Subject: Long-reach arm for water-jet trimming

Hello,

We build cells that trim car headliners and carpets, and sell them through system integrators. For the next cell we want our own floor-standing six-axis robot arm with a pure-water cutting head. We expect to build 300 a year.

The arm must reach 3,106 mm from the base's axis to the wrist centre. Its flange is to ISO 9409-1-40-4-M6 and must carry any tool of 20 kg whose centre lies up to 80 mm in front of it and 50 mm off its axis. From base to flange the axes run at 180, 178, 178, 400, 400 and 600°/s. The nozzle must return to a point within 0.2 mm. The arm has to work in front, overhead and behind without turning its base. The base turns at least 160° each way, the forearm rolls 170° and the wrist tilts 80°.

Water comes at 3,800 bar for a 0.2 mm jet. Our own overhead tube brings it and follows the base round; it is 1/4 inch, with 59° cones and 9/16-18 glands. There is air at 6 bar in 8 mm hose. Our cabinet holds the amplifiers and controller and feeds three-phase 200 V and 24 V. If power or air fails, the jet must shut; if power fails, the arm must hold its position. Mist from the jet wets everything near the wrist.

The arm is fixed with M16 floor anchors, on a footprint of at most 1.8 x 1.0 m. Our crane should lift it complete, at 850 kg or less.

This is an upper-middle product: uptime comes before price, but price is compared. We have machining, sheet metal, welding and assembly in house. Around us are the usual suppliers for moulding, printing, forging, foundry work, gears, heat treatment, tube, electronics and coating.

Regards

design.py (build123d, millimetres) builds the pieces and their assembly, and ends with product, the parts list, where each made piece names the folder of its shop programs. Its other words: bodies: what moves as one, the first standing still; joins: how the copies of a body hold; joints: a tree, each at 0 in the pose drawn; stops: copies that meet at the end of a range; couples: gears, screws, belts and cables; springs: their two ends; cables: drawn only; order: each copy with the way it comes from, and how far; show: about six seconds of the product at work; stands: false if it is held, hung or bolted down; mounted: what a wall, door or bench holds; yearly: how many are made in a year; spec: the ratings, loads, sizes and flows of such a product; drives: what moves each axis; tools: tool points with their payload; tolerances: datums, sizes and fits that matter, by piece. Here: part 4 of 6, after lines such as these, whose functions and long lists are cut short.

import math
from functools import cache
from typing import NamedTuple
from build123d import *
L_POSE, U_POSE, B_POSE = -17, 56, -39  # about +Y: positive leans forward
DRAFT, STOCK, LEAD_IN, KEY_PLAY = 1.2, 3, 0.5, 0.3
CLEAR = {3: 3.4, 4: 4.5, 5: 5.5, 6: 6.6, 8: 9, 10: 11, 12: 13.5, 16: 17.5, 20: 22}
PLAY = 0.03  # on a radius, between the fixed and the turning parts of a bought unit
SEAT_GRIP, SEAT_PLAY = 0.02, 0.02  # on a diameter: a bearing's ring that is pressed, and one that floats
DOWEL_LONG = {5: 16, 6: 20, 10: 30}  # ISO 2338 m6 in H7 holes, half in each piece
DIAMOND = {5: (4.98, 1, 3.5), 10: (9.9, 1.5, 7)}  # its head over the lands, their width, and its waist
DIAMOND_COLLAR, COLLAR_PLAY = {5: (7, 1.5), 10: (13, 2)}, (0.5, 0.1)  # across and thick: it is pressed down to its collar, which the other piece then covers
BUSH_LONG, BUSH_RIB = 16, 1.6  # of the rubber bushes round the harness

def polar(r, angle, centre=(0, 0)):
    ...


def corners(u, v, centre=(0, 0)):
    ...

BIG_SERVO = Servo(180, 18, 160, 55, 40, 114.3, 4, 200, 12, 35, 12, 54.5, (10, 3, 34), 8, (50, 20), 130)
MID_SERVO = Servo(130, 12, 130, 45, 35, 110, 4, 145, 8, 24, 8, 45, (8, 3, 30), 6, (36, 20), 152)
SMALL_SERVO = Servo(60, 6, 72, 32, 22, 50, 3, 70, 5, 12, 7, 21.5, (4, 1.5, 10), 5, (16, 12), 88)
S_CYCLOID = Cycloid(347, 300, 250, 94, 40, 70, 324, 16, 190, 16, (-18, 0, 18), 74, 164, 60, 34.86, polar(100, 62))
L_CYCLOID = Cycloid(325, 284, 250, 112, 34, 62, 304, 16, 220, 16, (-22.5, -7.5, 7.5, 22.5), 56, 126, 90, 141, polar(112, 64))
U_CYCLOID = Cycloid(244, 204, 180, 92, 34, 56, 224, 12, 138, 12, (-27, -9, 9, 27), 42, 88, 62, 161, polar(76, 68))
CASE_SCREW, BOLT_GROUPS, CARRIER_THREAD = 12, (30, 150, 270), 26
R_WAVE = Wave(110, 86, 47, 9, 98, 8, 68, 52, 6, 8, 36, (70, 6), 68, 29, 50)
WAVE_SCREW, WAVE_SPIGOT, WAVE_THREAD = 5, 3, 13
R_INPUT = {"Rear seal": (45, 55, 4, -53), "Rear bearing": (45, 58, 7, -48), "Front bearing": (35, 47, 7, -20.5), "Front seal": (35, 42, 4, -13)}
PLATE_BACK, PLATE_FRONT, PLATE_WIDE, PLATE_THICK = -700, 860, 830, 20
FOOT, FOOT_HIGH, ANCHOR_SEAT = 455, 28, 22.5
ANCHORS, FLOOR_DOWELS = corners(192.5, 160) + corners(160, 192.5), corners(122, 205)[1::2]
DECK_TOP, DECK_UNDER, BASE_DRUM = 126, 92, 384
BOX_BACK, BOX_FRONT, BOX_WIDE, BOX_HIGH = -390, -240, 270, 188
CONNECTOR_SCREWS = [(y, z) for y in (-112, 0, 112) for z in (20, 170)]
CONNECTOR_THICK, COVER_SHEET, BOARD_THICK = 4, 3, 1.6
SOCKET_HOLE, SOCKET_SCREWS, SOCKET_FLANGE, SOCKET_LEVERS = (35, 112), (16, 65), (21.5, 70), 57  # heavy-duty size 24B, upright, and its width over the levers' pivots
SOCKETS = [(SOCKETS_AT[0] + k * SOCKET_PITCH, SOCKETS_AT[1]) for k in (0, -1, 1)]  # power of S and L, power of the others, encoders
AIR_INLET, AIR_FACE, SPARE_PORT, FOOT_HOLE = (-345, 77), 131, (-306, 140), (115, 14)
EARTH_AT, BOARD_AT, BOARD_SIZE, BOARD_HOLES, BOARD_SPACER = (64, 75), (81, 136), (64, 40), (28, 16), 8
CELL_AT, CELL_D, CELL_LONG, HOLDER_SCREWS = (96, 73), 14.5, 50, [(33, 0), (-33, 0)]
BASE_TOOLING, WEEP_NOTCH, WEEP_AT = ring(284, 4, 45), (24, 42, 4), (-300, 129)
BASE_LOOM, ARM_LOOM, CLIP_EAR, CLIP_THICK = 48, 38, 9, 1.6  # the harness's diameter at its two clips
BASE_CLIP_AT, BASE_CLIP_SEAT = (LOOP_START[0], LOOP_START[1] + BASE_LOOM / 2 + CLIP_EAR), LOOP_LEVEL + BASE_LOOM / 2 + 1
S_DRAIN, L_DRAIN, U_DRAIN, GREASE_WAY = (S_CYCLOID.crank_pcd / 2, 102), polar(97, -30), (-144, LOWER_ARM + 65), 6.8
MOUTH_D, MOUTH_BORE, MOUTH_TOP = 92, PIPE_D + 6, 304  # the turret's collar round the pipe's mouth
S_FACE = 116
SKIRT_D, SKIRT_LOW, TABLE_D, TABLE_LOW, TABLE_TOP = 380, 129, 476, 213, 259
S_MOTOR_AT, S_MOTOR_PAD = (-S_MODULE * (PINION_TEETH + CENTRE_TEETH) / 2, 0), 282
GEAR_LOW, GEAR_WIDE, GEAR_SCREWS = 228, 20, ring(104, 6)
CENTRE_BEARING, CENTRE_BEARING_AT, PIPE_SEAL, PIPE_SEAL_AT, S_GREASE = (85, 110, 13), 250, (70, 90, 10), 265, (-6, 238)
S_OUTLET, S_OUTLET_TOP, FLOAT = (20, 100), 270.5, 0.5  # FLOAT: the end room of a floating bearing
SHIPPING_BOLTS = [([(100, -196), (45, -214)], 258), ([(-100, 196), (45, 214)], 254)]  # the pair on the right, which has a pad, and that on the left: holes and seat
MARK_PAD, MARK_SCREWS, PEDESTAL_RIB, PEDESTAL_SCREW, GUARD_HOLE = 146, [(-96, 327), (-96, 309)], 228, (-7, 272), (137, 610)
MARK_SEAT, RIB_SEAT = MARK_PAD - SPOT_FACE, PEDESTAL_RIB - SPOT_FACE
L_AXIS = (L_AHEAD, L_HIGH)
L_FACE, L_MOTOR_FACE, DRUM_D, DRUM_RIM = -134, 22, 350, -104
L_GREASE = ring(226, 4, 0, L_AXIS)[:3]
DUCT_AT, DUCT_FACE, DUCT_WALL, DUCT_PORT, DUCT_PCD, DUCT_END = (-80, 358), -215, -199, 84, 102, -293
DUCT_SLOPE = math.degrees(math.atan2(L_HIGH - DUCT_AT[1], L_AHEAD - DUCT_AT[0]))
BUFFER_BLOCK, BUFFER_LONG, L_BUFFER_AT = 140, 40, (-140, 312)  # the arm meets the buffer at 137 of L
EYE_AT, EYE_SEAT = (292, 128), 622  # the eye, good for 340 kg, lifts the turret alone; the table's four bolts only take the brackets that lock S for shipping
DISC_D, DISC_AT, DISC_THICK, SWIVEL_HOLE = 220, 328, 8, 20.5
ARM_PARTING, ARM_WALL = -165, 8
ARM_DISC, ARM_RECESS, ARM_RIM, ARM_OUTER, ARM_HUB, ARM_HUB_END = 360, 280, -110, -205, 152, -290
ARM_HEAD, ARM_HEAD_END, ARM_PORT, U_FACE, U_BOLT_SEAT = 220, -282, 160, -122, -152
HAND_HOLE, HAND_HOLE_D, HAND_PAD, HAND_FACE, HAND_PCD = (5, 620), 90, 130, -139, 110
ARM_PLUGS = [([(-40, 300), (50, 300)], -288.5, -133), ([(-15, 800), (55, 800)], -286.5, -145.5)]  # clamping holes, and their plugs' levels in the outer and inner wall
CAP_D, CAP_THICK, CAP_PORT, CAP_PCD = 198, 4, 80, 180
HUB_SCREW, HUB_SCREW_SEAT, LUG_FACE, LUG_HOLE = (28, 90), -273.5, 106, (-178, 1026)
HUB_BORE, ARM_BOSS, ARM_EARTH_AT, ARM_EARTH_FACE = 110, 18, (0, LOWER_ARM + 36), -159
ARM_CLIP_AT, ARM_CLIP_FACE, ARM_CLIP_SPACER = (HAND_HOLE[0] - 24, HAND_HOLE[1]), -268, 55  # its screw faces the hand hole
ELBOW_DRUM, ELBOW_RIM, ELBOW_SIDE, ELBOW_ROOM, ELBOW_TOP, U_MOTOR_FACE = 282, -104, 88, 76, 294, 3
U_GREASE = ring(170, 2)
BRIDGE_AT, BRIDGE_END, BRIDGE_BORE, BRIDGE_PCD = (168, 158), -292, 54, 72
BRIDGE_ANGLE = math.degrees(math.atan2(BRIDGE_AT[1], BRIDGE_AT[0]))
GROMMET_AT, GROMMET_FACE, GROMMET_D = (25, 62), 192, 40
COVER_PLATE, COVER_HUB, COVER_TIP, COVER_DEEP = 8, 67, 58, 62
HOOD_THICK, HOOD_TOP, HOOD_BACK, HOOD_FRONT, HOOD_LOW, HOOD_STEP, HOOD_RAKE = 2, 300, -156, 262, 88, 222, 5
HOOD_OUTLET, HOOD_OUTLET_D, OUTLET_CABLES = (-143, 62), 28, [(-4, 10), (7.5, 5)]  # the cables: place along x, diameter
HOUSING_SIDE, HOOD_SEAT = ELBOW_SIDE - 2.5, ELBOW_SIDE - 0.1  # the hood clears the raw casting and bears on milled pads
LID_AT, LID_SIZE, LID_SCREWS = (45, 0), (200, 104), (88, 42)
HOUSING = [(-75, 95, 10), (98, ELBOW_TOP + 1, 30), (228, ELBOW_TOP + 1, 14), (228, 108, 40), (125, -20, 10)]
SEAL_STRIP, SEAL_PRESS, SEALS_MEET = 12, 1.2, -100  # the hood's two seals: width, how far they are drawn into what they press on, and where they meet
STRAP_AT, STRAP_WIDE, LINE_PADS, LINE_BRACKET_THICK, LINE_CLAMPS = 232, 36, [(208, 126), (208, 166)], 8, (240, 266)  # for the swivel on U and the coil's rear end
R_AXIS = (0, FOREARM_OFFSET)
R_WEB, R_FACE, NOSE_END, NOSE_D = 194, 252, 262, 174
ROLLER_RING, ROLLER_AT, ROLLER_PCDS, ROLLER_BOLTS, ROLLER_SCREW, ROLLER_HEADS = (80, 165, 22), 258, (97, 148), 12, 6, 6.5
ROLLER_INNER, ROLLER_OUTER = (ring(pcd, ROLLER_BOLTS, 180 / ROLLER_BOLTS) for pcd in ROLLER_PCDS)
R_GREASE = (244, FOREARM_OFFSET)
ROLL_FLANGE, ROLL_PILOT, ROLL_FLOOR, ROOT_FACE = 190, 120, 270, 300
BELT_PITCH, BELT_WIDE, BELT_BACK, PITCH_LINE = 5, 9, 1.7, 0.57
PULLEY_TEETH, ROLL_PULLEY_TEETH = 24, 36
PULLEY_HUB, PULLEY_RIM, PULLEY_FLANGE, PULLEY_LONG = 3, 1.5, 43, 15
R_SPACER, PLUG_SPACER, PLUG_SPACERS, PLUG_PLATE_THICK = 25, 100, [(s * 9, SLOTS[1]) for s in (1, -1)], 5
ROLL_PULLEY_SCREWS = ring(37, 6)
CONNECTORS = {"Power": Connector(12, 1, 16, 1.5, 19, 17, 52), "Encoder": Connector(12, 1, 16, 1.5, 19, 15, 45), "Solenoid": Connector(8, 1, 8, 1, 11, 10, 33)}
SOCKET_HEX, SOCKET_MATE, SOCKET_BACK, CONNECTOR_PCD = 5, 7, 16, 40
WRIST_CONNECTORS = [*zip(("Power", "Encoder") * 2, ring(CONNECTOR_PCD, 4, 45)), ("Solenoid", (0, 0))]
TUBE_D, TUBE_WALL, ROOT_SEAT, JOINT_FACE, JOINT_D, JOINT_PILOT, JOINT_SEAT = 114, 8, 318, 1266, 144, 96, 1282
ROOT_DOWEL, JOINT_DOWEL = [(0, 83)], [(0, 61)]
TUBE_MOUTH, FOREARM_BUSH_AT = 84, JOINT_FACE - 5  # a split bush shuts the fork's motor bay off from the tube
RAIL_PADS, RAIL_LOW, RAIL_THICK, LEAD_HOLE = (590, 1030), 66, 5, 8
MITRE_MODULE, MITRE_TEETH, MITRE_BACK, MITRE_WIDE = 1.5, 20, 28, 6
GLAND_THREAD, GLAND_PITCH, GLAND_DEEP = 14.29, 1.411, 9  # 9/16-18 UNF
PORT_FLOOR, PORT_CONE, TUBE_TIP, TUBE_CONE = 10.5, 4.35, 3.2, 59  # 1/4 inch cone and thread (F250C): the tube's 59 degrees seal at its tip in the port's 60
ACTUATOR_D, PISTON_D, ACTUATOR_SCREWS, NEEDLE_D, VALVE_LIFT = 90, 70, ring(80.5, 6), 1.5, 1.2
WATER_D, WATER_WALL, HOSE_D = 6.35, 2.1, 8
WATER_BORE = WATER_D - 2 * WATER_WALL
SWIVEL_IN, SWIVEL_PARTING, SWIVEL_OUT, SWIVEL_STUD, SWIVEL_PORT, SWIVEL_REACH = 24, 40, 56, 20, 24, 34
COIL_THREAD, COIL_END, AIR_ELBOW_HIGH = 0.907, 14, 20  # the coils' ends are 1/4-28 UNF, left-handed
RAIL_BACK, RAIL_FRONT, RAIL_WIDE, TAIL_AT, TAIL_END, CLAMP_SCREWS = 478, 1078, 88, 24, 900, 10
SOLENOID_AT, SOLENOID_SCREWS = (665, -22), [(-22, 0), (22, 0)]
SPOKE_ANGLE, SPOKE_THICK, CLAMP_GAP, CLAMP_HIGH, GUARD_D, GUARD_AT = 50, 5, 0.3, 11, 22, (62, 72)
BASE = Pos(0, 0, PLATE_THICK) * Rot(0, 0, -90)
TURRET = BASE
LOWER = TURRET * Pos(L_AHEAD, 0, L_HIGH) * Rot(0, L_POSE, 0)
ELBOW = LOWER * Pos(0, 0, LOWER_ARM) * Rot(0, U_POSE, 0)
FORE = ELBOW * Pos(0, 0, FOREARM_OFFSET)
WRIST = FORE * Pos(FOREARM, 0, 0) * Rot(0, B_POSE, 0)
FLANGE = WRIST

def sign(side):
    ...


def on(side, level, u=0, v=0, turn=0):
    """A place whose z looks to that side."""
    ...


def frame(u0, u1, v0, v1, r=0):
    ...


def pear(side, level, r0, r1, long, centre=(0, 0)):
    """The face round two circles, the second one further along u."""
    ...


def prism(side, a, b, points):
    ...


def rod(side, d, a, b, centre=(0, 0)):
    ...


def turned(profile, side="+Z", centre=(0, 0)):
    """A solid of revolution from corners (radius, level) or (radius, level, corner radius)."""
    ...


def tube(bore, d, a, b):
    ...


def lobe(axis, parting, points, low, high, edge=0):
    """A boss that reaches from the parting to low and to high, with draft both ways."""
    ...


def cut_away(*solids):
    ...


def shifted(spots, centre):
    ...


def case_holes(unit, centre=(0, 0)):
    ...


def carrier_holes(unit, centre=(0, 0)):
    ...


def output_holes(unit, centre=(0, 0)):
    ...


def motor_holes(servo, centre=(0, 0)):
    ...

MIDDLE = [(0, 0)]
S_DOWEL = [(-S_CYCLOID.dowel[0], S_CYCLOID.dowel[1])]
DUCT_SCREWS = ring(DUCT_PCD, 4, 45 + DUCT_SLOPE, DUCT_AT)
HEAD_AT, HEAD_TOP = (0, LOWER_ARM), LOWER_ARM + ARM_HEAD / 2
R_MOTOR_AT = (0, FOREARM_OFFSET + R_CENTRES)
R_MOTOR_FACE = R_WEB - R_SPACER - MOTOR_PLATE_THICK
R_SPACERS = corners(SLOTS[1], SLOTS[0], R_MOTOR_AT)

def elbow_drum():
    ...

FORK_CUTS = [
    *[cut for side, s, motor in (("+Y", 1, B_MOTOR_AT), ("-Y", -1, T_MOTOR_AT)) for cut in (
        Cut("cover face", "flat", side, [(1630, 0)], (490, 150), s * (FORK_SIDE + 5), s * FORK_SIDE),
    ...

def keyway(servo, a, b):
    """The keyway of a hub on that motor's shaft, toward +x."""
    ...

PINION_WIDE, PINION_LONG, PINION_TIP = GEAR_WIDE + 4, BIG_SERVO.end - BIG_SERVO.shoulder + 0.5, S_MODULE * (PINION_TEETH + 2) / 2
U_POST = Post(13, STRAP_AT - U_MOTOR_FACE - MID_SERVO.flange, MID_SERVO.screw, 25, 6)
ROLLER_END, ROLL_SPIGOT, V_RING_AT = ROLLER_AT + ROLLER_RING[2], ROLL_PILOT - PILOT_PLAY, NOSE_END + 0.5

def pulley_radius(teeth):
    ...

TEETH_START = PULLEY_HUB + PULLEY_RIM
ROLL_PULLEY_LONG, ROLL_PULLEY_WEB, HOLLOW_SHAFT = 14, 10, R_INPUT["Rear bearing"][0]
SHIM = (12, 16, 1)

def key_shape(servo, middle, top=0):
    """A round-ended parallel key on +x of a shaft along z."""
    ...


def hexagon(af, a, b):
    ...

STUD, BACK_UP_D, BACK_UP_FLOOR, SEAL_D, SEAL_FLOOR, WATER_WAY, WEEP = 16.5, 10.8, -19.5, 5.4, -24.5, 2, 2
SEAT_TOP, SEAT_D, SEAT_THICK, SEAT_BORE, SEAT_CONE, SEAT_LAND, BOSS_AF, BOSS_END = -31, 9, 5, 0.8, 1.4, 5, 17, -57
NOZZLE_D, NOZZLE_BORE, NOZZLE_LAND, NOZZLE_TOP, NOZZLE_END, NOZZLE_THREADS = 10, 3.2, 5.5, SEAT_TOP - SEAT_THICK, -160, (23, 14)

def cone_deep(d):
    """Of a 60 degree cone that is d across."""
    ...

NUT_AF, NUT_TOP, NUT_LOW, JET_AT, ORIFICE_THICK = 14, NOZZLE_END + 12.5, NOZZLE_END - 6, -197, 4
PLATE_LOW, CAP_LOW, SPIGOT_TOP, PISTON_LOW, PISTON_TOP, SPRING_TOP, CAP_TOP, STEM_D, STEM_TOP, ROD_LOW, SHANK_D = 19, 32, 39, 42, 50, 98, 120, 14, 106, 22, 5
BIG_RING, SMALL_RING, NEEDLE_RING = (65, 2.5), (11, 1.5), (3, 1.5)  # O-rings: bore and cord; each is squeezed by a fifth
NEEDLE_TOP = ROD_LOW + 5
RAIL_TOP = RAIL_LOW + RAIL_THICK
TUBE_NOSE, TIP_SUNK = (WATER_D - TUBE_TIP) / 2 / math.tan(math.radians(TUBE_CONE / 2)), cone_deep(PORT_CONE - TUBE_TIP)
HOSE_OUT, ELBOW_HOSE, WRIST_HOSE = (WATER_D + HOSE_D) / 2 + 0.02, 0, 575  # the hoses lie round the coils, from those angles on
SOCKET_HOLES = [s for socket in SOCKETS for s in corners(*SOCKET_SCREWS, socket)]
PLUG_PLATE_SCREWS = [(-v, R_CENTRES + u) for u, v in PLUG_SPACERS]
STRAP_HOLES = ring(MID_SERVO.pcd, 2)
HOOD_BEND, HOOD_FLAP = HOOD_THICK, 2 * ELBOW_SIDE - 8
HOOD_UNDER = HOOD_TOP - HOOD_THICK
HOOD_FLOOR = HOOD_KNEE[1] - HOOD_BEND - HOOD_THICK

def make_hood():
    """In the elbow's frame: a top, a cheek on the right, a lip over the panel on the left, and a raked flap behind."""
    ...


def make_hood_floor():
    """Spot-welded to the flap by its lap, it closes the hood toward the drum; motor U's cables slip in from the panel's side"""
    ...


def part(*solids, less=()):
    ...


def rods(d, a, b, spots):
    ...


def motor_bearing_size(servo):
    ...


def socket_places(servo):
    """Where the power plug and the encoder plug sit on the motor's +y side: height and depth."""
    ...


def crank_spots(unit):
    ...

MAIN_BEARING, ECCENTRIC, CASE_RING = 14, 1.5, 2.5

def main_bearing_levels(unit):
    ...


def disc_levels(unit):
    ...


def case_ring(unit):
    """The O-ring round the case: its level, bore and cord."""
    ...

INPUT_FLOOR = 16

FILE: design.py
@cache
def make_mitre_gear():
    """Straight mitre gear; the cone's apex is the origin and its hub lies toward +z."""
    m, r, root2 = MITRE_MODULE, MITRE_MODULE * MITRE_TEETH / 2, math.sqrt(2)
    flank = [(-1.25 * m, 1.42), (-0.6 * m, 1.33), (0, 1.11), (0.5 * m, 0.82), (m, 0.45)]  # height over the pitch cone, half thickness
    rays = [((r + h / root2) / (r - h / root2), 360 * k / MITRE_TEETH + s * math.degrees(t / (r + h / root2))) for k in range(MITRE_TEETH) for s in (-1, 1) for h, t in flank[::-s]]
    teeth = Solid.make_loft([Wire.make_polygon([(*polar(slope * z, a), z) for slope, a in rays]) for z in (8, 19)], ruled=True)
    toe, front = r - MITRE_WIDE / root2, MITRE_BACK - PULLEY_LONG
    blank = turned([(6, front), (2 * toe - front, front), (toe + 2, toe - 2), (r + 2, r - 2), (12, 2 * r - 12), (6, 2 * r - 12)])
    return part(teeth & blank, tube(12, 24, 2 * r - 12, MITRE_BACK), less=[keyway(SMALL_SERVO, 0, MITRE_BACK)])


@cache
def make_key():
    return part(key_shape(SMALL_SERVO, 0))


def make_belt(centres, teeth=PULLEY_TEETH):
    """From the motor's pulley along +x; its teeth are not drawn."""
    a, b = pulley_radius(PULLEY_TEETH), pulley_radius(teeth)
    return part(Solid.extrude(pear("+Z", 0, a + BELT_BACK, b + BELT_BACK, centres), (0, 0, BELT_WIDE)), less=[Solid.extrude(pear("+Z", 0, a + 0.02, b + 0.02, centres), (0, 0, BELT_WIDE))])


@cache
def make_spacer(d, af, long, stud):
    return part(hexagon(af, 0, long), rod("+Z", d, -stud, 0), less=[rod("+Z", d, max(long - 13, 2), long)])


@cache
def make_dowel(d, long):
    return part(turned([(0, 0), (0.4 * d, 0), (d / 2, 0.1 * d), (d / 2, long - 0.1 * d), (0.4 * d, long), (0, long)]))


@cache
def make_diamond_pin(d):
    """Its round shank is pressed in below z = 0; its head is relieved along x, and bears on two lands."""
    (across, wide, waist), (collar, thick) = DIAMOND[d], DIAMOND_COLLAR[d]
    half, shank, head, lead = DOWEL_LONG[d] / 2, (d + SEAT_GRIP) / 2, across / 2, 0.1 * d
    land, top = math.sqrt(head ** 2 - (wide / 2) ** 2), -COLLAR_PLAY[1]
    relief = [(waist / 2, 0), (wide / 2, land), (d, land), (d, -land), (wide / 2, -land)]
    return part(turned([(0, -half), (shank - lead, -half), (shank, lead - half), (shank, top), (head, top), (head, half - lead), (head - lead, half), (0, half)]),
                rod("+Z", collar, top - thick, top),
                less=[prism("+Z", top, half, [(s * x, y) for x, y in relief]) for s in (1, -1)])


@cache
def make_socket():
    """Rectangular heavy-duty socket with a locking lever at each end; it looks toward -z."""
    u, v, side = SOCKET_HOLE[0] / 2 - 0.5, SOCKET_HOLE[1] / 2 - 0.5, SOCKET_FLANGE[0]
    levers = []
    for end in (1, -1):
        arm = [(end * a, z, 3) for a, z in ((33, -8), (47, -8), (60, -44), (60, -56), (52, -56), (33, -40))]
        levers += [rod("+X", 8, -SOCKET_LEVERS / 2, SOCKET_LEVERS / 2, (end * 40, -15)), rod("+X", 6, -side - 2, side + 2, (end * 56, -51)), *[prism("+X", s * (side + 1), s * (side + 4), arm) for s in (1, -1)]]
    return part(prism("+Z", -4, 0, [(*p, 3) for p in corners(*SOCKET_FLANGE)]), prism("+Z", -28, -4, frame(-side, side, -v - 4, v + 4, 3)), prism("+Z", 0, 18, frame(-u, u, -v, v, 3)), *levers,
                less=[prism("+Z", -28, -10, frame(-u - 1, u + 1, -v - 1, v + 1, 1.5)), *rods(CLEAR[4], -4, 0, corners(*SOCKET_SCREWS))])


CELL_SPOTS = [(s * 8, 9.5) for s in (1, -1)]


def make_cell_holder():
    return part(prism("+Z", 0, 12, frame(-28, 28, -17, 17, 2)), prism("+Z", 0, 3, frame(-38, 38, -5, 5, 2)),
                less=[rod("+X", CELL_D, -CELL_LONG / 2, CELL_LONG / 2, s) for s in CELL_SPOTS] + rods(CLEAR[3], 0, 3, HOLDER_SCREWS))


@cache
def make_cell():
    return part(rod("+X", CELL_D, -CELL_LONG / 2, CELL_LONG / 2 - 1), rod("+X", 5, 0, CELL_LONG / 2))


LUG_LONG, LUG_THICK = 22, 1


def make_earth_lug():
    """A ring terminal; its wire leaves toward -x."""
    return part(rod("+Z", 12, 0, LUG_THICK), prism("+Z", 0, LUG_THICK, frame(-12, 0, -3, 3)), rod("+X", 6, -LUG_LONG, -10, (0, 3)), less=[rod("+Z", 6.4, 0, LUG_THICK)])


@cache
def make_wrist_socket(kind):
    unit = CONNECTORS[kind]
    return part(rod("+Z", unit.stud, -PLUG_PLATE_THICK, 0), rod("+Z", unit.stud - 2, -SOCKET_BACK, 0), hexagon(unit.af, 0, SOCKET_HEX), rod("+Z", unit.thread, 0, SOCKET_HEX + SOCKET_MATE))


@cache
def make_wrist_plug(kind):
    unit = CONNECTORS[kind]
    r, long = unit.d / 2, unit.long
    return part(turned([(0, 0), (r, 0), (r, 0.25 * long), (r - 0.5, 0.25 * long), (r - 0.5, 0.7 * long), (0.6 * r, long), (0, long)]), less=[rod("+Z", unit.thread, 0, SOCKET_MATE)])


def make_air_elbow():
    """Push-in elbow, M16 x 1.5, for 8 mm hose toward +x."""
    high = AIR_ELBOW_HIGH
    return part(rod("+Z", 16, -7, 0), hexagon(19, 0, 5), turned([(0, 5), (7.5, 5), (7.5, high, 3), (0, high)]), rod("+X", 13, 0, 24, (0, high - 8)), less=[rod("+Z", 6, -7, high - 6), rod("+X", 6, 0, 24, (0, high - 8))])


FILTER_INSIDE = 28


def make_air_filter():
    """Line filter on the base, with a push-in coupling at each end."""
    return part(rod("+Z", 16, -12, 0), rod("+Z", 14, -FILTER_INSIDE, -12), hexagon(24, 0, 8), turned([(0, 8), (17, 8, 3), (17, 52, 6), (8, 52), (8, 62), (0, 62)]), less=[rod("+Z", 6, -FILTER_INSIDE, 62)])


def make_grease_plug():
    return part(rod("+Z", 10, -9, 0), rod("+Z", 14, 0, 4), less=[hexagon(5, -2, 4)])


def make_grease_nipple():
    """Its head looks toward +x."""
    return part(rod("+Z", 8, -6, 0), hexagon(11, 0, 16), turned([(0, 0), (3.5, 0), (3.5, 9), (2.3, 11), (3.25, 13), (2, 16), (0, 16)], "+X", (0, 11)))


def make_buffer():
    return part(rod("+Z", 8, -14, 0), turned([(0, 0), (15, 0), (15, BUFFER_LONG, 3), (0, BUFFER_LONG)]))


def make_eye_bolt():
    return part(rod("+Z", 12, -20, 0), turned([(0, 0), (15, 0), (15, 5), (9, 12), (0, 12)]), Solid.make_torus(21, 6, Plane((0, 0, 35), z_dir=(0, 1, 0))))


def make_bush(hole, ways):
    """A split rubber bush below z = 0. Its ribs hold it in a cored hole, and it grips what runs through its ways, each a diameter and a place."""
    r = hole / 2
    ribs = [p for z in (-1, -6, -11) for p in ((r - 0.5, z), (r + BUSH_RIB, z), (r - 0.5, z - 4))]
    return part(turned([(0, 0), (r - 0.5, 0), *ribs, (r - 0.5, -BUSH_LONG), (0, -BUSH_LONG)]), less=[rod("+Z", d, -BUSH_LONG, 0, spot) for d, spot in ways])


def make_hub_liner():
    """Its ribs hold it in the lower arm's hub, and its nose reaches into the duct."""
    r = HUB_BORE / 2
    ribs = [p for z in (-4, -0.5) for p in ((r - 0.5, z - 3), (r + BUSH_RIB, z), (r - 0.5, z))]
    return part(turned([(r - 5, -9, 2), (r - 0.5, -9), *ribs, (r - 0.5, 0), (r + 4, 0), (r + 4, 2), (r - 0.5, 2), (r - 0.5, 12, 2), (r - 5, 12, 2)]))


def make_hood_grommet():
    r, t = HOOD_OUTLET_D / 2, HOOD_THICK
    return part(turned([(0, -2), (r + 3, -2), (r + 3, 0), (r, 0), (r, t), (r + 2, t), (r, t + 3), (0, t + 3)]), less=[rod("+Z", d, -2, t + 3, (u, 0)) for u, d in OUTLET_CABLES])


def make_hood_seal():
    """A soft hollow strip: across the housing's front wall, down the rim of each side wall and round the drum."""
    (x0, z0, _), (x1, _, r), wide, top = *HOUSING[:2], ELBOW_SIDE + SEAL_PRESS, HOOD_UNDER + SEAL_PRESS
    front, drum = R_WEB + 6 + SEAL_STRIP, ELBOW_DRUM + 2 * SEAL_STRIP
    rim = [(x0 - 3, z0), (x1, top, r), (front, top), (front, top - SEAL_STRIP), (x1 + 5, top - SEAL_STRIP, r - SEAL_STRIP), (x0 + SEAL_STRIP, z0)]
    with BuildPart() as seal:
        add(prism("+Y", -wide, wide, frame(front - SEAL_STRIP, front, top - SEAL_STRIP, top)))
        for a, b in ((ELBOW_ROOM + 2, wide), (-wide, -ELBOW_ROOM - 2)):
            add([prism("+Y", a, b, rim), rod("+Y", drum, a, b) & prism("+Y", a, b, [(SEALS_MEET, z0), (x0, z0), (x1 + 2, top), (SEALS_MEET, top)])])
        add(prism("+X", HOOD_BACK, HOOD_FRONT, frame(-wide, wide, 0, top, HOOD_BEND + SEAL_PRESS)), mode=Mode.INTERSECT)
        cut_away(lobe("Y", 0, HOUSING, -HOUSING_SIDE, HOUSING_SIDE, 6), elbow_drum())
    return seal.part


def make_flap_seal():
    """The same in the hood: down both edges of the flap, along the floor and across the drum."""
    wide, high, low = ELBOW_SIDE + SEAL_PRESS, HOOD_UNDER - HOOD_BEND, HOOD_FLOOR + HOOD_THICK / 2
    top, lean, lip = HOOD_BACK - HOOD_BEND - HOOD_THICK / 2, (high - low) * math.tan(math.radians(HOOD_RAKE)), SEALS_MEET - 2 * SEAL_STRIP
    shape = [(top, high), (top - lean, low, 6), (SEALS_MEET, low), (SEALS_MEET, low + 2 * SEAL_STRIP), (lip, low + 8), (top - lean + SEAL_STRIP, low + 8), (top + SEAL_STRIP, high)]
    return part(prism("+Y", -wide, wide, shape), less=[prism("+Y", 8 - wide, wide - 8, frame(2 * HOOD_BACK, lip, 0, HOOD_TOP)), make_hood(), make_hood_floor(), Pos(SEAL_PRESS, 0, 0) * elbow_drum()])


def make_snap_bush():
    """Lines the ports of elbow plate and arm cap, and bridges the gap between them."""
    r, top = CAP_PORT / 2, COVER_PLATE + 2
    return part(turned([(r - 3.5, -12, 0.9), (r - 1.5, -12, 0.9), (r - 1.5, -5), (r + 0.6, -0.2), (r - 0.05, -0.2), (r - 0.05, COVER_PLATE), (r + 2.5, COVER_PLATE), (r + 2.5, top), (r - 2, top, 1.5), (r - 2, 0), (r - 3.5, -4)]))


def make_lead_grommet():
    r, long = LEAD_HOLE / 2 + 0.3, RAIL_TOP - TUBE_D / 2 + TUBE_WALL + 0.5
    return part(turned([(2, -long - 2), (r - 1, -long - 2), (r + 0.7, -long), (r, -long), (r, 0), (r + 2, 0), (r + 2, 1.5, 1), (2, 1.5)]))


def swivel_spindle(play):
    return turned([(0, 30 - play), (8 + play, 30 - play), (8 + play, 35 + play), (6 + play, 35 + play), (6 + play, SWIVEL_PARTING + 1), (0, SWIVEL_PARTING + 1)])


def make_swivel_body():
    """Its 9/16-18 port looks toward -y."""
    return part(rod("+Z", 20, -SWIVEL_STUD, 0), hexagon(30, 0, 10), rod("+Z", 28, 10, SWIVEL_PARTING), rod("+Y", 20, -SWIVEL_PORT, 0, (0, SWIVEL_IN)),
                less=[swivel_spindle(PLAY), rod("+Z", WATER_BORE, SWIVEL_IN - 1, 30), rod("+Y", WATER_BORE, -SWIVEL_PORT, 0, (0, SWIVEL_IN)), rod("+Y", GLAND_THREAD, -SWIVEL_PORT, GLAND_DEEP + 2 - SWIVEL_PORT, (0, SWIVEL_IN))])


def make_swivel_head():
    return part(swivel_spindle(0), turned([(0, SWIVEL_PARTING + 0.5), (14, SWIVEL_PARTING + 0.5), (14, 68, 3), (0, 68)]), rod("+Y", 16, 0, SWIVEL_REACH, (0, SWIVEL_OUT)),
                less=[rod("+Z", WATER_BORE, 30, SWIVEL_OUT + 1), rod("+Y", WATER_BORE, 0, SWIVEL_REACH, (0, SWIVEL_OUT))])


UNION_LONG, UNION_COLLAR = 70, (1 - COIL_END, -3.5)


@cache
def make_union():
    """Joins two tubes along z; the first ends at z = 0."""
    seat = turned([(0, -20), (WATER_D / 2 + 0.08, -20), (WATER_D / 2 + 0.08, UNION_COLLAR[0]), (WATER_D / 2, UNION_COLLAR[0]), (WATER_D / 2, -TIP_SUNK),
                   (PORT_CONE / 2, -TIP_SUNK), (0, cone_deep(TUBE_TIP))])
    return part(hexagon(19, -8, UNION_LONG - 32), hexagon(16, -20, UNION_LONG - 20), less=[seat, rod("+Z", WATER_BORE, 0, UNION_LONG)])


COLLAR_D, COLLAR_ENDS = 9.5, (-11, -1.5)


def make_gland():
    return part(rod("+Z", GLAND_THREAD, -GLAND_DEEP, 1), hexagon(16, 1, 10), less=[rod("+Z", WATER_D + 0.15, -GLAND_DEEP, 10), rod("+Z", COLLAR_D + 0.2, *COLLAR_ENDS)])


def make_collar():
    """Screwed on the tube; the gland bears on it."""
    return part(tube(WATER_D, COLLAR_D, *COLLAR_ENDS))


@cache
def make_tube_clamp():
    """A saddle over a tube that runs along y."""
    r = WATER_D / 2 + 0.15
    return part(prism("+Z", 0.1, CLAMP_HIGH, frame(-15, 15, -6, 6, 2)), less=[prism("+Y", -7, 7, [(-r, -1), (r, -1), (r, WATER_D + 0.03, r), (-r, WATER_D + 0.03, r)]), *rods(CLEAR[4], 0, CLAMP_HIGH, [(CLAMP_SCREWS, 0), (-CLAMP_SCREWS, 0)])])


def make_solenoid_valve():
    return part(prism("+Z", 0, 26, frame(-32, 32, -14, 14, 2)), prism("+Z", 2, 40, frame(-78, -32, -15, 15, 4)), rod("+Z", 13, 26, 38, (8, 0)), rod("+Z", 13, 26, 38, (-8, 0)), less=rods(CLEAR[4], 0, 26, SOLENOID_SCREWS))


GUARD_ENDS = (1436, 1750)


def make_line_guard():
    end = GUARD_ENDS[1]
    mouthpiece = turned([(0, end - 48), (16, end - 48, 6), (16, end, 3), (0, end)], "+X", (3, 4.5))
    return part(rod("+X", GUARD_D, *GUARD_ENDS), mouthpiece, less=[rod("+X", GUARD_D - 5, *GUARD_ENDS)])


@cache
def make_clip(d, screw, across):
    """A P-clip round x; its screw is at the origin."""
    centre = (across, d / 2 + 1)
    return part(rod("+X", d + CLIP_THICK, -6, 6, centre), prism("+Z", 0, CLIP_THICK, frame(-6, 6, -7, across)), less=[rod("+X", d, -6, 6, centre), rod("+Z", CLEAR[screw], 0, 2)])


def make_hose_coil(line, start):
    return part(*line.helix(HOSE_D, HOSE_D - 2.5, start, HOSE_OUT))


@cache
def make_tie():
    """Round the tube (at the origin) and the hose beside it."""
    loop = lambda more: Solid.extrude(pear("+Z", -1.5, WATER_D / 2 + more, HOSE_D / 2 + more, HOSE_OUT), (0, 0, 3))
    return part(loop(0.75), less=[loop(0.05)])


@cache
def make_bundle_strap(long):
    """Round all the turns of a coil, from the first (at the origin) toward -y; they slide in it as they wind up."""
    loop = lambda more: prism("+Z", -2.4, 2.4, frame(-WATER_D / 2 - more, HOSE_OUT + HOSE_D / 2 + more, -long - HOSE_D / 2 - more, HOSE_D / 2 + more, 3 + more))
    return part(loop(1.2), less=[loop(0.05)])


def make_needle():
    tip, r, neck = SEAT_TOP - cone_deep(SEAT_CONE), NEEDLE_D / 2, 1 - STUD
    return part(turned([(0, tip), (r, tip + cone_deep(NEEDLE_D)), (r, neck), (SHANK_D / 2, neck + 3), (SHANK_D / 2, ROD_LOW), (1.5, ROD_LOW), (1.5, NEEDLE_TOP), (0, NEEDLE_TOP)]))


SEAL_TOP, SEAL_NECK = SEAL_FLOOR + 3, SEAL_FLOOR + 2


def make_back_up_ring():
    return part(tube(NEEDLE_D + 0.04, BACK_UP_D - 0.2, BACK_UP_FLOOR, -STUD - 0.05), tube(NEEDLE_D + 0.04, SEAL_D - 0.03, SEAL_TOP, BACK_UP_FLOOR))


def make_needle_seal():
    """An O-ring on its neck closes it on the needle."""
    return part(tube(NEEDLE_D, SEAL_D, SEAL_NECK, SEAL_TOP), tube(NEEDLE_D, NEEDLE_RING[0], SEAL_FLOOR, SEAL_NECK))


def make_orifice():
    return part(turned([(1.5, NOZZLE_END - ORIFICE_THICK), (4.45, NOZZLE_END - ORIFICE_THICK), (4.45, NOZZLE_END), (0.1, NOZZLE_END), (0.1, NOZZLE_END - 1), (1.5, NOZZLE_END - 2)]))


def make_vent():
    return part(rod("+Z", 5, -4, 0), hexagon(8, 0, 3), turned([(0, 3), (3.5, 3), (3, 8, 1), (0, 8)]), less=[rod("+Z", 2, -4, 8)])


# ================================================================ assembly, in the order of work
FRAMES = {"base": BASE, "turret": TURRET, "lower arm": LOWER, "elbow": ELBOW, "forearm": FORE, "wrist": WRIST, "flange": FLANGE}
PLACES, BODIES, JOINS, ORDER = {}, {name: [] for name in FRAMES}, [], []
UP, DOWN, LEFT, RIGHT, AHEAD, BEHIND = (0, 0, 1), (0, 0, -1), (0, 1, 0), (0, -1, 0), (1, 0, 0), (-1, 0, 0)


def where(place, *at):
    return [round(v, 3) for v in (place * Pos(*at)).position]


def way(place, *direction):
    return [round(v, 6) for v in (place * Pos(*direction)).position - place.position]


def copies(piece, body, *places):
    """Enters copies of a piece on a body, and gives their names."""
    known = PLACES.setdefault(piece, [])
    names = [f"{piece}-{len(known) + k + 1}" for k in range(len(places))]
    known += places
    BODIES.setdefault(body, []).extend(names)
    return names


def put(names, place, direction, travel):
    return {"put": names, "from": way(place, *direction), "travel": travel}


def fit(piece, body, *places, side=UP, travel=60, join=None):
    """One step: the copies come from that side of their own frame. join: the copy that they are joined to, and how."""
    names = copies(piece, body, *places)
    JOINS.extend([name, *join] for name in names if join)
    return put(names, places[0], side, travel)


def first(piece, body, place):
    return {"put": copies(piece, body, place)}


def laid_on(piece, body, *places, how="wound"):
    return {"put": copies(piece, body, *places), "in_place": how}


def seats(place, side, level, spots=MIDDLE):
    return [place * on(side, level, *s) for s in spots]


# Screws are class 12.9, or stainless A4-80 where the spray reaches them. All are set with medium thread lock, which also seals plugs and through holes.
SCREW_NAMES = {"ISO4762": "Cap screw", "ISO7380": "Button screw", "ISO4026": "Screw plug"}
SCREWS = {}


def screws(body, d, long, places, standard="ISO4762", wet=False):
    piece = f"{'Stainless screw' if wet else SCREW_NAMES[standard]} M{d}x{long}"
    SCREWS[piece] = f"{standard} M{d}x{long}" + " A4" * wet
    return fit(piece, body, *places, travel=long + 60)


WASHERS = {"Washer M4": (4.3, 9, 0.8), "Washer M8": (8.4, 15, 1.6), "Washer M20": (21, 37, 3), "Wide washer M5": (5.3, 15, 1.2), "Shim ring": SHIM}


def with_washers(washer, body, d, long, places, standard="ISO4762", wet=False):
    return [fit(washer, body, *places), screws(body, d, long, [p * Pos(0, 0, WASHERS[washer][2]) for p in places], standard, wet)]


def dowels(body, d, host, places):
    """Pressed half way into the host, whose face is at those places."""
    return fit(f"Dowel {d}x{DOWEL_LONG[d]}", body, *[p * Pos(0, 0, -DOWEL_LONG[d] / 2) for p in places], travel=30, join=(host, "press"))


def diamond_pin(body, d, host, place, centre):
    """Pressed into the host, with its lands square to the line from the pilot or dowel at that centre."""
    face = Plane(place)
    return fit(f"Diamond pin {d}", body, Plane(face.origin, face.origin - centre.position, face.z_dir).location, travel=30, join=(host, "press"))


def pin_pair(body, d, host, places):
    """A round dowel and a diamond pin."""
    return dowels(body, d, host, places[:1]), diamond_pin(body, d, host, *places[::-1])


def group(name, *steps):
    """A unit that is built on the bench."""
    ORDER.append({"group": name, "steps": list(steps)})
    return ["@" + name]


def work(*steps):
    ORDER.extend(steps)


def bearing(name, inner, outer, place):
    return copies(f"Inner ring {name}", inner, place) + copies(f"Outer ring {name}", outer, place)


POWER = {BIG_SERVO: "4.4 kW", MID_SERVO: "1.8 kW", SMALL_SERVO: "400 W"}
MOTORS, PLUGS = {}, {}


def motor(axis, servo, body, place, turn):
    """The parts of a servo whose sockets are turned so far about its shaft."""
    size, case, wide = POWER[servo], place * Rot(0, 0, turn), motor_bearing_size(servo)[2]
    fixed = [name for piece in ("Stator", "Motor housing", "Brake", "Encoder") for name in copies(f"{piece} {size}", body, case)]
    fixed += copies(f"Motor bearing {size}", body, case * Pos(0, 0, -2 - wide), case * Pos(0, 0, -servo.frame))
    rotor = copies(f"Rotor {size}", f"rotor {axis}", place)
    MOTORS[axis] = (servo, body, case, fixed[0], rotor[0])
    return fixed + rotor


def motor_screws(axis, long):
    servo, body, case, *_ = MOTORS[axis]
    return screws(body, servo.screw, long, seats(case, "-Z", -servo.flange, motor_holes(servo)))


def plug_in(axis, *turns):
    """The power plug and the encoder plug, each turned the way that its cable leaves."""
    servo, body, case, *_ = MOTORS[axis]
    PLUGS[axis] = [case * on("+Y", high, 0, deep, turn) for (high, deep), turn in zip(socket_places(servo), turns)]
    return [fit(f"Plug M{d}", body, place, travel=30) for d, place in zip(servo.plugs, PLUGS[axis])]


def cycloid(axis, unit, case, carrier, input_body):
    """The parts of a cycloidal reducer; case and carrier are (body, place). Cranks and discs turn and orbit in the carrier, but are listed with it."""
    (case_body, at), (carrier_body, turned_at) = case, carrier
    return [*copies(f"Reducer case {axis}", case_body, at), *copies(f"Oil seal {axis}", case_body, at), *copies(f"Case O-ring {axis}", case_body, at * Pos(0, 0, case_ring(unit)[0])),
            *copies(f"Main bearing {axis}", case_body, *[at * Pos(0, 0, z) for z in main_bearing_levels(unit)]), *copies(f"Carrier {axis}", carrier_body, turned_at),
            *copies(f"Cycloid disc {axis}", carrier_body, *[turned_at * Pos(e, 0, z) for z, e in zip(disc_levels(unit)[0], (ECCENTRIC, -ECCENTRIC))]),
            *copies(f"Crankshaft {axis}", carrier_body, *[turned_at * Pos(*s) for s in crank_spots(unit)]), *copies(f"Input gear {axis}", input_body, at)]


def case_screws(unit, body, place, long):
    return screws(body, CASE_SCREW, long, seats(place, "+Z", -unit.front, case_holes(unit)))


def wave(axis, fixed, output, turn=0):
    """The parts of a strain-wave gear; fixed and output are (body, place). Gear R has no output bearing: the roller ring alone carries the forearm."""
    rings = [(name, fixed if name.startswith("Rear") else output, size[3]) for name, size in R_INPUT.items()] if axis == "R" else [("Output bearing", fixed, 0)]
    return [*copies(f"Circular spline {axis}", *fixed), *[copy for name, (body, at), level in rings for copy in copies(f"{name} {axis}", body, at * Pos(0, 0, level))],
            *copies(f"Flexspline {axis}", *output), *copies(f"Wave generator {axis}", f"input {axis}", fixed[1] * Rot(0, 0, turn))]


def pulley(body, place):
    """A pulley on a keyed shaft end, held by its loose flange and the end screw."""
    return [fit("Pulley", body, place), fit("Pulley flange", body, place * Pos(0, 0, PULLEY_LONG)), screws(body, 5, 12, [place * Pos(0, 0, PULLEY_LONG + PULLEY_RIM)], "ISO7380")]


BELT_AT = SMALL_SERVO.shoulder + (TEETH_START + PULLEY_LONG - BELT_WIDE) / 2  # above the motor's face


def belt_motor(axis, body, place, turn, plug_turns, plate_turn=0):
    """A 400 W servo on its slotted plate, with its pulley."""
    return group(f"motor {axis}", {"put": motor(axis, SMALL_SERVO, body, place, turn)}, fit("Motor plate", body, place * Rot(0, 0, plate_turn)), motor_screws(axis, 12),
                 *pulley(f"rotor {axis}", place * Pos(0, 0, SMALL_SERVO.shoulder)), *plug_in(axis, *plug_turns))

def hose_on(coil, body, line, start, strapped):
    """The air hose along a water coil, the ties that bind the two, and the straps round all their turns."""
    hose = laid_on(f"{coil} hose", body, FRAMES[body])
    places = {"Cable tie": [line.on_helix(a) for a in range(start + 45, line.angle, 170)], "Bundle strap": [line.on_helix(a) * Pos(0, 0, line.rise(strapped[0]) - line.rise(a)) for a in strapped]}
    ties = [laid_on(piece, body, *[FRAMES[body] * place * Rot(90, 0, 0) for place in places[piece]], how="tied") for piece in places]
    JOINS.extend([tie, f"{coil} {other}-1", "tie"] for step in ties for tie in step["put"] for other in ("coil", "hose"))
    return hose, *ties


SWIVELS, CLAMP_HOLES = {}, [(CLAMP_SCREWS, 0), (-CLAMP_SCREWS, 0)]


def swivel(axis, body, place, head):
    """A swivel on that axis; its head turns with the tube that runs along the other link."""
    SWIVELS[axis] = body, place, head
    return put(copies("Swivel body", body, place) + copies("Swivel head", f"swivel {axis}", head), place, UP, 60)


def nut_and_gland(axis, thick):
    body, place, _ = SWIVELS[axis]
    return fit("Swivel nut", body, place * on("-Z", -thick)), fit("Gland", body, place * on("-Y", -SWIVEL_PORT, 0, SWIVEL_IN), travel=15)


def tube_clamps(body, places):
    return fit("Tube clamp", body, *places), screws(body, 4, 16, [s for clamp in places for s in seats(clamp, "+Z", CLAMP_HIGH, CLAMP_HOLES)], wet=True)


def sideways(step, place, lift, *out):
    """A step whose way out is blocked further on: it lifts so far, then leaves to the side."""
    return {"put": step["put"], "path": [[lift * v for v in step["from"]], *[way(place, *move) for move in out]]}


# ---------------------------------------------------------------- base and axis S
# Motor flanges, reducer faces and covers are bedded on liquid gasket
# The harness is clipped in the base before that goes on its plate, and is led on through each link as that is fitted: every split bush closes round it before the next piece covers it.
# Its leads go through with their crimped inserts, which are 30 across at most, and the plugs' split shells are put on afterwards.
PANEL = BASE * on("+X", BOX_BACK - CONNECTOR_THICK)
BOARD = PANEL * Pos(*BOARD_AT, CONNECTOR_THICK + BOARD_SPACER)
HOLDER, EARTH = PANEL * Pos(*CELL_AT, CONNECTOR_THICK) * Rot(0, 0, 90), PANEL * Pos(*EARTH_AT, CONNECTOR_THICK)
LUGS = [EARTH * Rot(0, 0, 90), EARTH * Pos(0, 0, LUG_THICK) * Rot(0, 0, -90), LOWER * on("-Y", ARM_EARTH_FACE, *ARM_EARTH_AT, turn=90)]
panel = group(
    "connector panel", first("Connector plate", "base", PANEL),
    fit("Socket", "base", *[PANEL * Pos(*s) for s in SOCKETS], side=DOWN),
    *with_washers("Washer M4", "base", 4, 8, seats(PANEL, "-Z", -4, SOCKET_HOLES)),
    *[fit("Earth lug", "base", lug) for lug in LUGS[:2]],
    screws("base", 6, 25, [EARTH * Pos(0, 0, 2 * LUG_THICK)], wet=True),
    *[fit("Earth nut", "base", PANEL * on("-Z", -5.2 * k, *EARTH_AT)) for k in (0, 1)],
    fit("Spacer M3x8", "base", *seats(BOARD, "+Z", -BOARD_SPACER, corners(*BOARD_HOLES))),
    fit("Battery board", "base", BOARD),
    screws("base", 3, 6, seats(BOARD, "+Z", BOARD_THICK, corners(*BOARD_HOLES))),
    fit("Cell holder", "base", HOLDER),
    screws("base", 3, 6, seats(HOLDER, "+Z", 3, HOLDER_SCREWS)),
    fit("Cell", "base", *[HOLDER * Pos(0, *s) for s in CELL_SPOTS], join=("Cell holder-1", "snap")))

GEAR_S = TURRET * on("-Z", S_FACE, turn=180)
CENTRE_GEAR = TURRET * Pos(0, 0, GEAR_LOW)
reducer_s = group(
    "reducer S", {"put": cycloid("S", S_CYCLOID, ("turret", GEAR_S), ("base", GEAR_S), "input S")},
    fit("Centre gear", "input S", CENTRE_GEAR),
    screws("input S", 5, 25, seats(CENTRE_GEAR, "+Z", GEAR_WIDE - 6, GEAR_SCREWS)),
    put(bearing("6817", "input S", "turret", TURRET * Pos(0, 0, CENTRE_BEARING_AT)), TURRET, UP, 40))
JOINS += [["Inner ring 6817-1", "Centre gear-1", "press"]]  # the outer ring floats
turret = group(
    "turret", first("Turret", "turret", TURRET),
    fit("Pipe seal", "turret", TURRET * Pos(0, 0, PIPE_SEAL_AT), side=DOWN, travel=200, join=("Turret-1", "press")),
    put(reducer_s, TURRET, DOWN, 200),
    case_screws(S_CYCLOID, "turret", GEAR_S, 45))
BASE_CLIP, PIPE_BUSH = BASE * on("-Z", BASE_CLIP_SEAT, *BASE_CLIP_AT), TURRET * Pos(0, 0, MOUTH_TOP)
pedestal = group(
    "pedestal", first("Base", "base", BASE),
    fit("Cable pipe", "base", BASE * Pos(0, 0, DECK_UNDER), side=DOWN, travel=320, join=("Base-1", "press")),
    screws("base", 8, 8, seats(BASE, "+Z", DECK_TOP - 1, BASE_TOOLING), "ISO4026"),
    diamond_pin("base", 10, "Base-1", *seats(BASE, "+Z", S_FACE, S_DOWEL + MIDDLE)),
    put(turret, BASE, UP, 220),
    screws("base", 16, 45, seats(BASE, "-Z", DECK_UNDER, carrier_holes(S_CYCLOID))),
    put(panel, BASE, BEHIND, 60),
    screws("base", 5, 12, seats(BASE, "-X", BOX_BACK - CONNECTOR_THICK, CONNECTOR_SCREWS)),
    fit("Air filter", "base", BASE * on("-Y", -AIR_FACE, *AIR_INLET)),
    screws("base", 12, 25, seats(BASE, "-Y", 1 - AIR_FACE, [SPARE_PORT])),
    screws("base", 10, 10, seats(BASE, "+Y", BASE_DRUM / 2, [(0, S_DRAIN[1])]), "ISO4026"),
    fit("Base clip", "base", BASE_CLIP, travel=100),
    screws("base", 6, 12, [BASE_CLIP * Pos(0, 0, CLIP_THICK)], wet=True),
    fit("Pipe bush", "turret", PIPE_BUSH, travel=30, join=("Turret-1", "press")))
work(first("Floor plate", "base", BASE * Pos(0, 0, -PLATE_THICK)),
     *pin_pair("base", 10, "Floor plate-1", seats(BASE, "+Z", 0, FLOOR_DOWELS)),
     put(pedestal, BASE, UP, 60),
     *[sideways(step, BASE, 50, (*ANCHORS[k], 0)) for k in range(4) for step in with_washers("Washer M20", "base", 20, 45, seats(BASE, "+Z", ANCHOR_SEAT, ANCHORS[k::4]))])

# ---------------------------------------------------------------- axis L, lower arm and motor S
GEAR_L, MOTOR_L = TURRET * on("-Y", L_FACE, *L_AXIS), TURRET * on("-Y", L_MOTOR_FACE, *L_AXIS)
DISC = TURRET * on("+Y", DISC_AT, *L_AXIS)
SWIVEL = DISC * Pos(0, 0, DISC_THICK) * Rot(0, 0, 180)
DUCT = TURRET * Pos(DUCT_AT[0], 0, DUCT_AT[1]) * Rot(0, -DUCT_SLOPE, 0)
HAND_COVER, SHOULDER_BUSH = LOWER * on("+Y", HAND_FACE, *HAND_HOLE), TURRET * on("-Y", DUCT_FACE, *DUCT_AT)
lower_arm = group(
    "lower arm", first("Lower arm", "lower arm", LOWER),
    *[screws("lower arm", 8, 8, [s for spots, *levels in ARM_PLUGS for s in seats(LOWER, side, levels[k], spots)], "ISO4026") for k, side in enumerate(("-Y", "+Y"))],
    screws("lower arm", 8, 10, seats(LOWER, "-Y", ARM_PARTING - 2, [L_DRAIN]), "ISO4026"),
    screws("lower arm", 8, 10, seats(LOWER, "+Z", HEAD_TOP - 1, [(0, U_DRAIN[0])]), "ISO4026"),
    screws("lower arm", 5, 10, seats(LOWER, "-Y", HUB_SCREW_SEAT, [HUB_SCREW]), wet=True),
    diamond_pin("lower arm", 10, "Lower arm-1", *seats(LOWER, "+Y", L_FACE, [L_CYCLOID.dowel, *MIDDLE])),
    diamond_pin("lower arm", 10, "Lower arm-1", *seats(LOWER, "+Y", U_FACE, shifted([U_CYCLOID.dowel, *MIDDLE], HEAD_AT))))
work(put(cycloid("L", L_CYCLOID, ("turret", GEAR_L), ("lower arm", LOWER * on("-Y", L_FACE)), "rotor L"), TURRET, RIGHT, 260),
     case_screws(L_CYCLOID, "turret", GEAR_L, 50),
     screws("turret", 8, 10, seats(TURRET, "+Y", L_MOTOR_FACE - STOCK, L_GREASE[::2]), "ISO4026"),
     fit("Grease nipple", "turret", TURRET * on("+Y", L_MOTOR_FACE - STOCK, *L_GREASE[1], turn=-90)),
     put(motor("L", BIG_SERVO, "turret", MOTOR_L, 180), TURRET, LEFT, 260),
     fit("Post", "turret", *seats(TURRET, "+Y", L_MOTOR_FACE + BIG_SERVO.flange, motor_holes(BIG_SERVO, L_AXIS)), travel=300),
     screws("rotor L", 8, 30, [MOTOR_L * Pos(0, 0, BIG_SERVO.end + 0.5 + INPUT_FLOOR)]),
     fit("Swivel disc", "turret", DISC),
     screws("turret", 8, 20, seats(DISC, "+Z", DISC_THICK, motor_holes(BIG_SERVO))),
     swivel("L", "turret", SWIVEL, SWIVEL * Rot(0, 0, L_POSE)),
     {"put": copies("Swivel nut", "turret", DISC * on("-Z", 0)), "path": [way(DISC, 0, 0, -16), way(DISC, 0, -160, 0)]},
     *plug_in("L", -20, -20),
     *[screws("turret", 12, 25, seats(TURRET, "+Z", seat, spots)) for spots, seat in SHIPPING_BOLTS],
     screws("turret", 5, 10, seats(TURRET, "+X", MARK_SEAT, MARK_SCREWS), "ISO7380"),
     screws("turret", 8, 20, seats(TURRET, "+X", RIB_SEAT, [PEDESTAL_SCREW])),
     fit("Buffer", "turret", TURRET * on("+X", BUFFER_BLOCK, *L_BUFFER_AT)),
     fit("Eye bolt", "turret", TURRET * on("+Z", EYE_SEAT, *EYE_AT, turn=-20)),
     fit("Grease plug", "turret", TURRET * on("+X", TABLE_D / 2, *S_GREASE)),
     screws("turret", 8, 10, seats(TURRET, "+Z", S_OUTLET_TOP, [S_OUTLET]), "ISO4026"),
     fit("Shoulder bush", "turret", SHOULDER_BUSH, join=("Turret-1", "press")),
     put(lower_arm, LOWER, RIGHT, 200),
     screws("lower arm", 16, 55, seats(LOWER, "-Y", ARM_PARTING + 1, carrier_holes(L_CYCLOID))),
     fit("Hub liner", "lower arm", LOWER * on("-Y", ARM_HUB_END), travel=20, join=("Lower arm-1", "press")),
     fit("Shoulder duct", "turret", DUCT, side=RIGHT, travel=120),
     screws("turret", 8, 30, seats(TURRET, "+Y", DUCT_WALL, DUCT_SCREWS)))

MOTOR_S = TURRET * on("-Z", S_MOTOR_PAD, *S_MOTOR_AT)
PINION = TURRET * Pos(*S_MOTOR_AT, S_MOTOR_PAD - BIG_SERVO.shoulder - PINION_LONG)
motor_s = group(
    "motor S", {"put": motor("S", BIG_SERVO, "turret", MOTOR_S, 180)},
    fit("Pinion", "rotor S", PINION, side=DOWN),
    fit("Pinion washer", "rotor S", PINION * on("-Z", 0)),
    screws("rotor S", 8, 20, seats(PINION, "-Z", -COVER_SHEET)))
work(put(motor_s, TURRET, UP, 120), motor_screws("S", 35), *plug_in("S", 180, 180))

# ---------------------------------------------------------------- elbow, with axes U and R
GEAR_U, MOTOR_U = ELBOW * on("-Y", U_FACE), ELBOW * on("-Y", U_MOTOR_FACE)
GEAR_R, MOTOR_R, ALONG_R = ELBOW * on("+X", R_FACE, *R_AXIS), ELBOW * on("+X", R_MOTOR_FACE, *R_MOTOR_AT), FORE * on("+X", 0)
ROLL_PULLEY_AT, ROLLER = GEAR_R * Pos(0, 0, -R_WAVE.shoulder - ROLL_PULLEY_WEB), ALONG_R * Pos(0, 0, ROLLER_AT)
gear_r = group(
    "gear R", {"put": wave("R", ("elbow", GEAR_R), ("forearm", GEAR_R))},
    fit("Roll pulley", "input R", ROLL_PULLEY_AT, side=DOWN),
    screws("input R", 3, 16, seats(ROLL_PULLEY_AT, "-Z", 0, ROLL_PULLEY_SCREWS)))
motor_r = belt_motor("R", "elbow", MOTOR_R, -90, (0, 0), 90)
PLUG_PLATE, BRIDGE_BUSH = ELBOW * on("+X", R_MOTOR_FACE - PLUG_SPACER - PLUG_PLATE_THICK, *R_AXIS), ELBOW * on("-Y", BRIDGE_END + 10, *BRIDGE_AT)
# The wrist's cables are unplugged here, so that belt R or the forearm comes off with the harness in place; the plugs pass through the cable sleeve one by one, the thickest first.
WRIST_SOCKETS = sorted(((kind, PLUG_PLATE * Pos(*spot, PLUG_PLATE_THICK), spot[0]) for kind, spot in WRIST_CONNECTORS), key=lambda one: one[2])
wrist_connector = group("wrist connector", first("Plug plate", "elbow", PLUG_PLATE), *[fit(f"{kind} socket", "elbow", place) for kind, place, _ in WRIST_SOCKETS])
STRAP = ELBOW * on("+Y", STRAP_AT, turn=45)
swivel_u = group("swivel U", first("Swivel strap", "elbow", STRAP),
                 swivel("U", "elbow", ELBOW * on("+Y", STRAP_AT + DISC_THICK, turn=90), LOWER * on("+Y", STRAP_AT + DISC_THICK, *HEAD_AT)), *nut_and_gland("U", DISC_THICK))
elbow = group(
    "elbow", first("Elbow housing", "elbow", ELBOW),
    put(cycloid("U", U_CYCLOID, ("elbow", GEAR_U), ("lower arm", LOWER * on("-Y", U_FACE, *HEAD_AT)), "rotor U"), ELBOW, RIGHT, 320),
    case_screws(U_CYCLOID, "elbow", GEAR_U, 45),
    screws("elbow", 8, 10, seats(ELBOW, "+Y", 1, U_GREASE), "ISO4026"),
    put(motor("U", MID_SERVO, "elbow", MOTOR_U, 90), ELBOW, LEFT, 160),
    screws("elbow", MID_SERVO.screw, 25, seats(STRAP * Rot(0, 0, 90), "+Z", -U_POST.long, STRAP_HOLES)),
    fit("Elbow post", "elbow", *seats(STRAP, "+Z", -U_POST.long, STRAP_HOLES), travel=240),
    screws("rotor U", 6, 25, [MOTOR_U * Pos(0, 0, MID_SERVO.end + 0.5 + INPUT_FLOOR)]),
    *plug_in("U", -45, -45),
    put(gear_r, ELBOW, AHEAD, 120),
    screws("elbow", WAVE_SCREW, 20, seats(GEAR_R, "+Z", R_WAVE.rim - R_WAVE.length, case_holes(R_WAVE))),
    put(bearing("RU124", "forearm", "elbow", ROLLER), ELBOW, AHEAD, 40),
    screws("elbow", ROLLER_SCREW, 35, seats(ROLLER, "+Z", ROLLER_RING[2] - ROLLER_HEADS, ROLLER_OUTER)),
    fit("V-ring", "elbow", ALONG_R * Pos(0, 0, V_RING_AT), travel=30, join=("Outer ring RU124-1", "press")),
    *[screws("elbow", 8, 8, seats(ELBOW, side, sign(side) * (NOSE_D / 2 - 1), [R_GREASE]), "ISO4026") for side in ("+Y", "-Y")],
    fit("Roll flange", "forearm", ALONG_R),
    dowels("forearm", 6, "Roll flange-1", seats(ALONG_R, "+Z", ROOT_FACE, ROOT_DOWEL)),
    screws("forearm", ROLLER_SCREW, 30, seats(ALONG_R, "+Z", ROOT_FACE - 4, ROLLER_INNER)),
    screws("forearm", 6, 30, seats(ALONG_R, "+Z", ROLL_FLOOR, output_holes(R_WAVE))),
    fit("Cable sleeve", "forearm", ALONG_R, travel=160, join=("Roll flange-1", "snap")),
    fit("Spacer M4x25", "elbow", *seats(ELBOW, "-X", R_WEB, R_SPACERS)),
    put(motor_r, ELBOW, BEHIND, 300),
    laid_on("Belt R", "elbow", MOTOR_R * Pos(0, 0, BELT_AT) * Rot(0, 0, -90)),  # the belts are endless: each is slipped on slack, then drawn tight by its motor
    *with_washers("Washer M4", "elbow", 4, 12, seats(ELBOW, "-X", R_MOTOR_FACE, R_SPACERS)),
    fit("Spacer M4x100", "elbow", *seats(PLUG_PLATE, "-Z", PLUG_PLATE_THICK + PLUG_SPACER, PLUG_PLATE_SCREWS), travel=140),
    put(wrist_connector, ELBOW, BEHIND, 300),
    screws("elbow", 4, 12, seats(PLUG_PLATE, "-Z", 0, PLUG_PLATE_SCREWS)),
    *[sideways(fit(f"{kind} plug", "elbow", place * Pos(0, 0, SOCKET_HEX)), ELBOW, 10, (0, 45 - across, 0), (-300, 0, 0)) for kind, place, across in WRIST_SOCKETS],
    fit("Hose bush", "elbow", ELBOW * on("+X", GROMMET_FACE, *GROMMET_AT), join=("Elbow housing-1", "press")))

CAP = LOWER * on("-Y", ARM_HEAD_END, *HEAD_AT)
# The arm's clip is closed round the harness through the hand hole, before the bridge bush grips it.
CLIP_SPACER = LOWER * on("+Y", ARM_CLIP_FACE, *ARM_CLIP_AT)
ARM_CLIP = CLIP_SPACER * Pos(0, 0, ARM_CLIP_SPACER) * Rot(0, 0, -90)
ELBOW_PLATE = ELBOW * on("-Y", BRIDGE_END, turn=BRIDGE_ANGLE)
ELBOW_COVER, LID = ELBOW_PLATE * Pos(0, 0, COVER_PLATE), ELBOW * Pos(*LID_AT, HOOD_TOP)
LINE_FACE, FOREARM_BUSH = HOOD_SEAT + LINE_BRACKET_THICK, FORE * on("+X", FOREARM_BUSH_AT)
ELBOW_CLAMPS = [ELBOW * on("+Y", LINE_FACE, x, turn=-90) for x in LINE_CLAMPS]
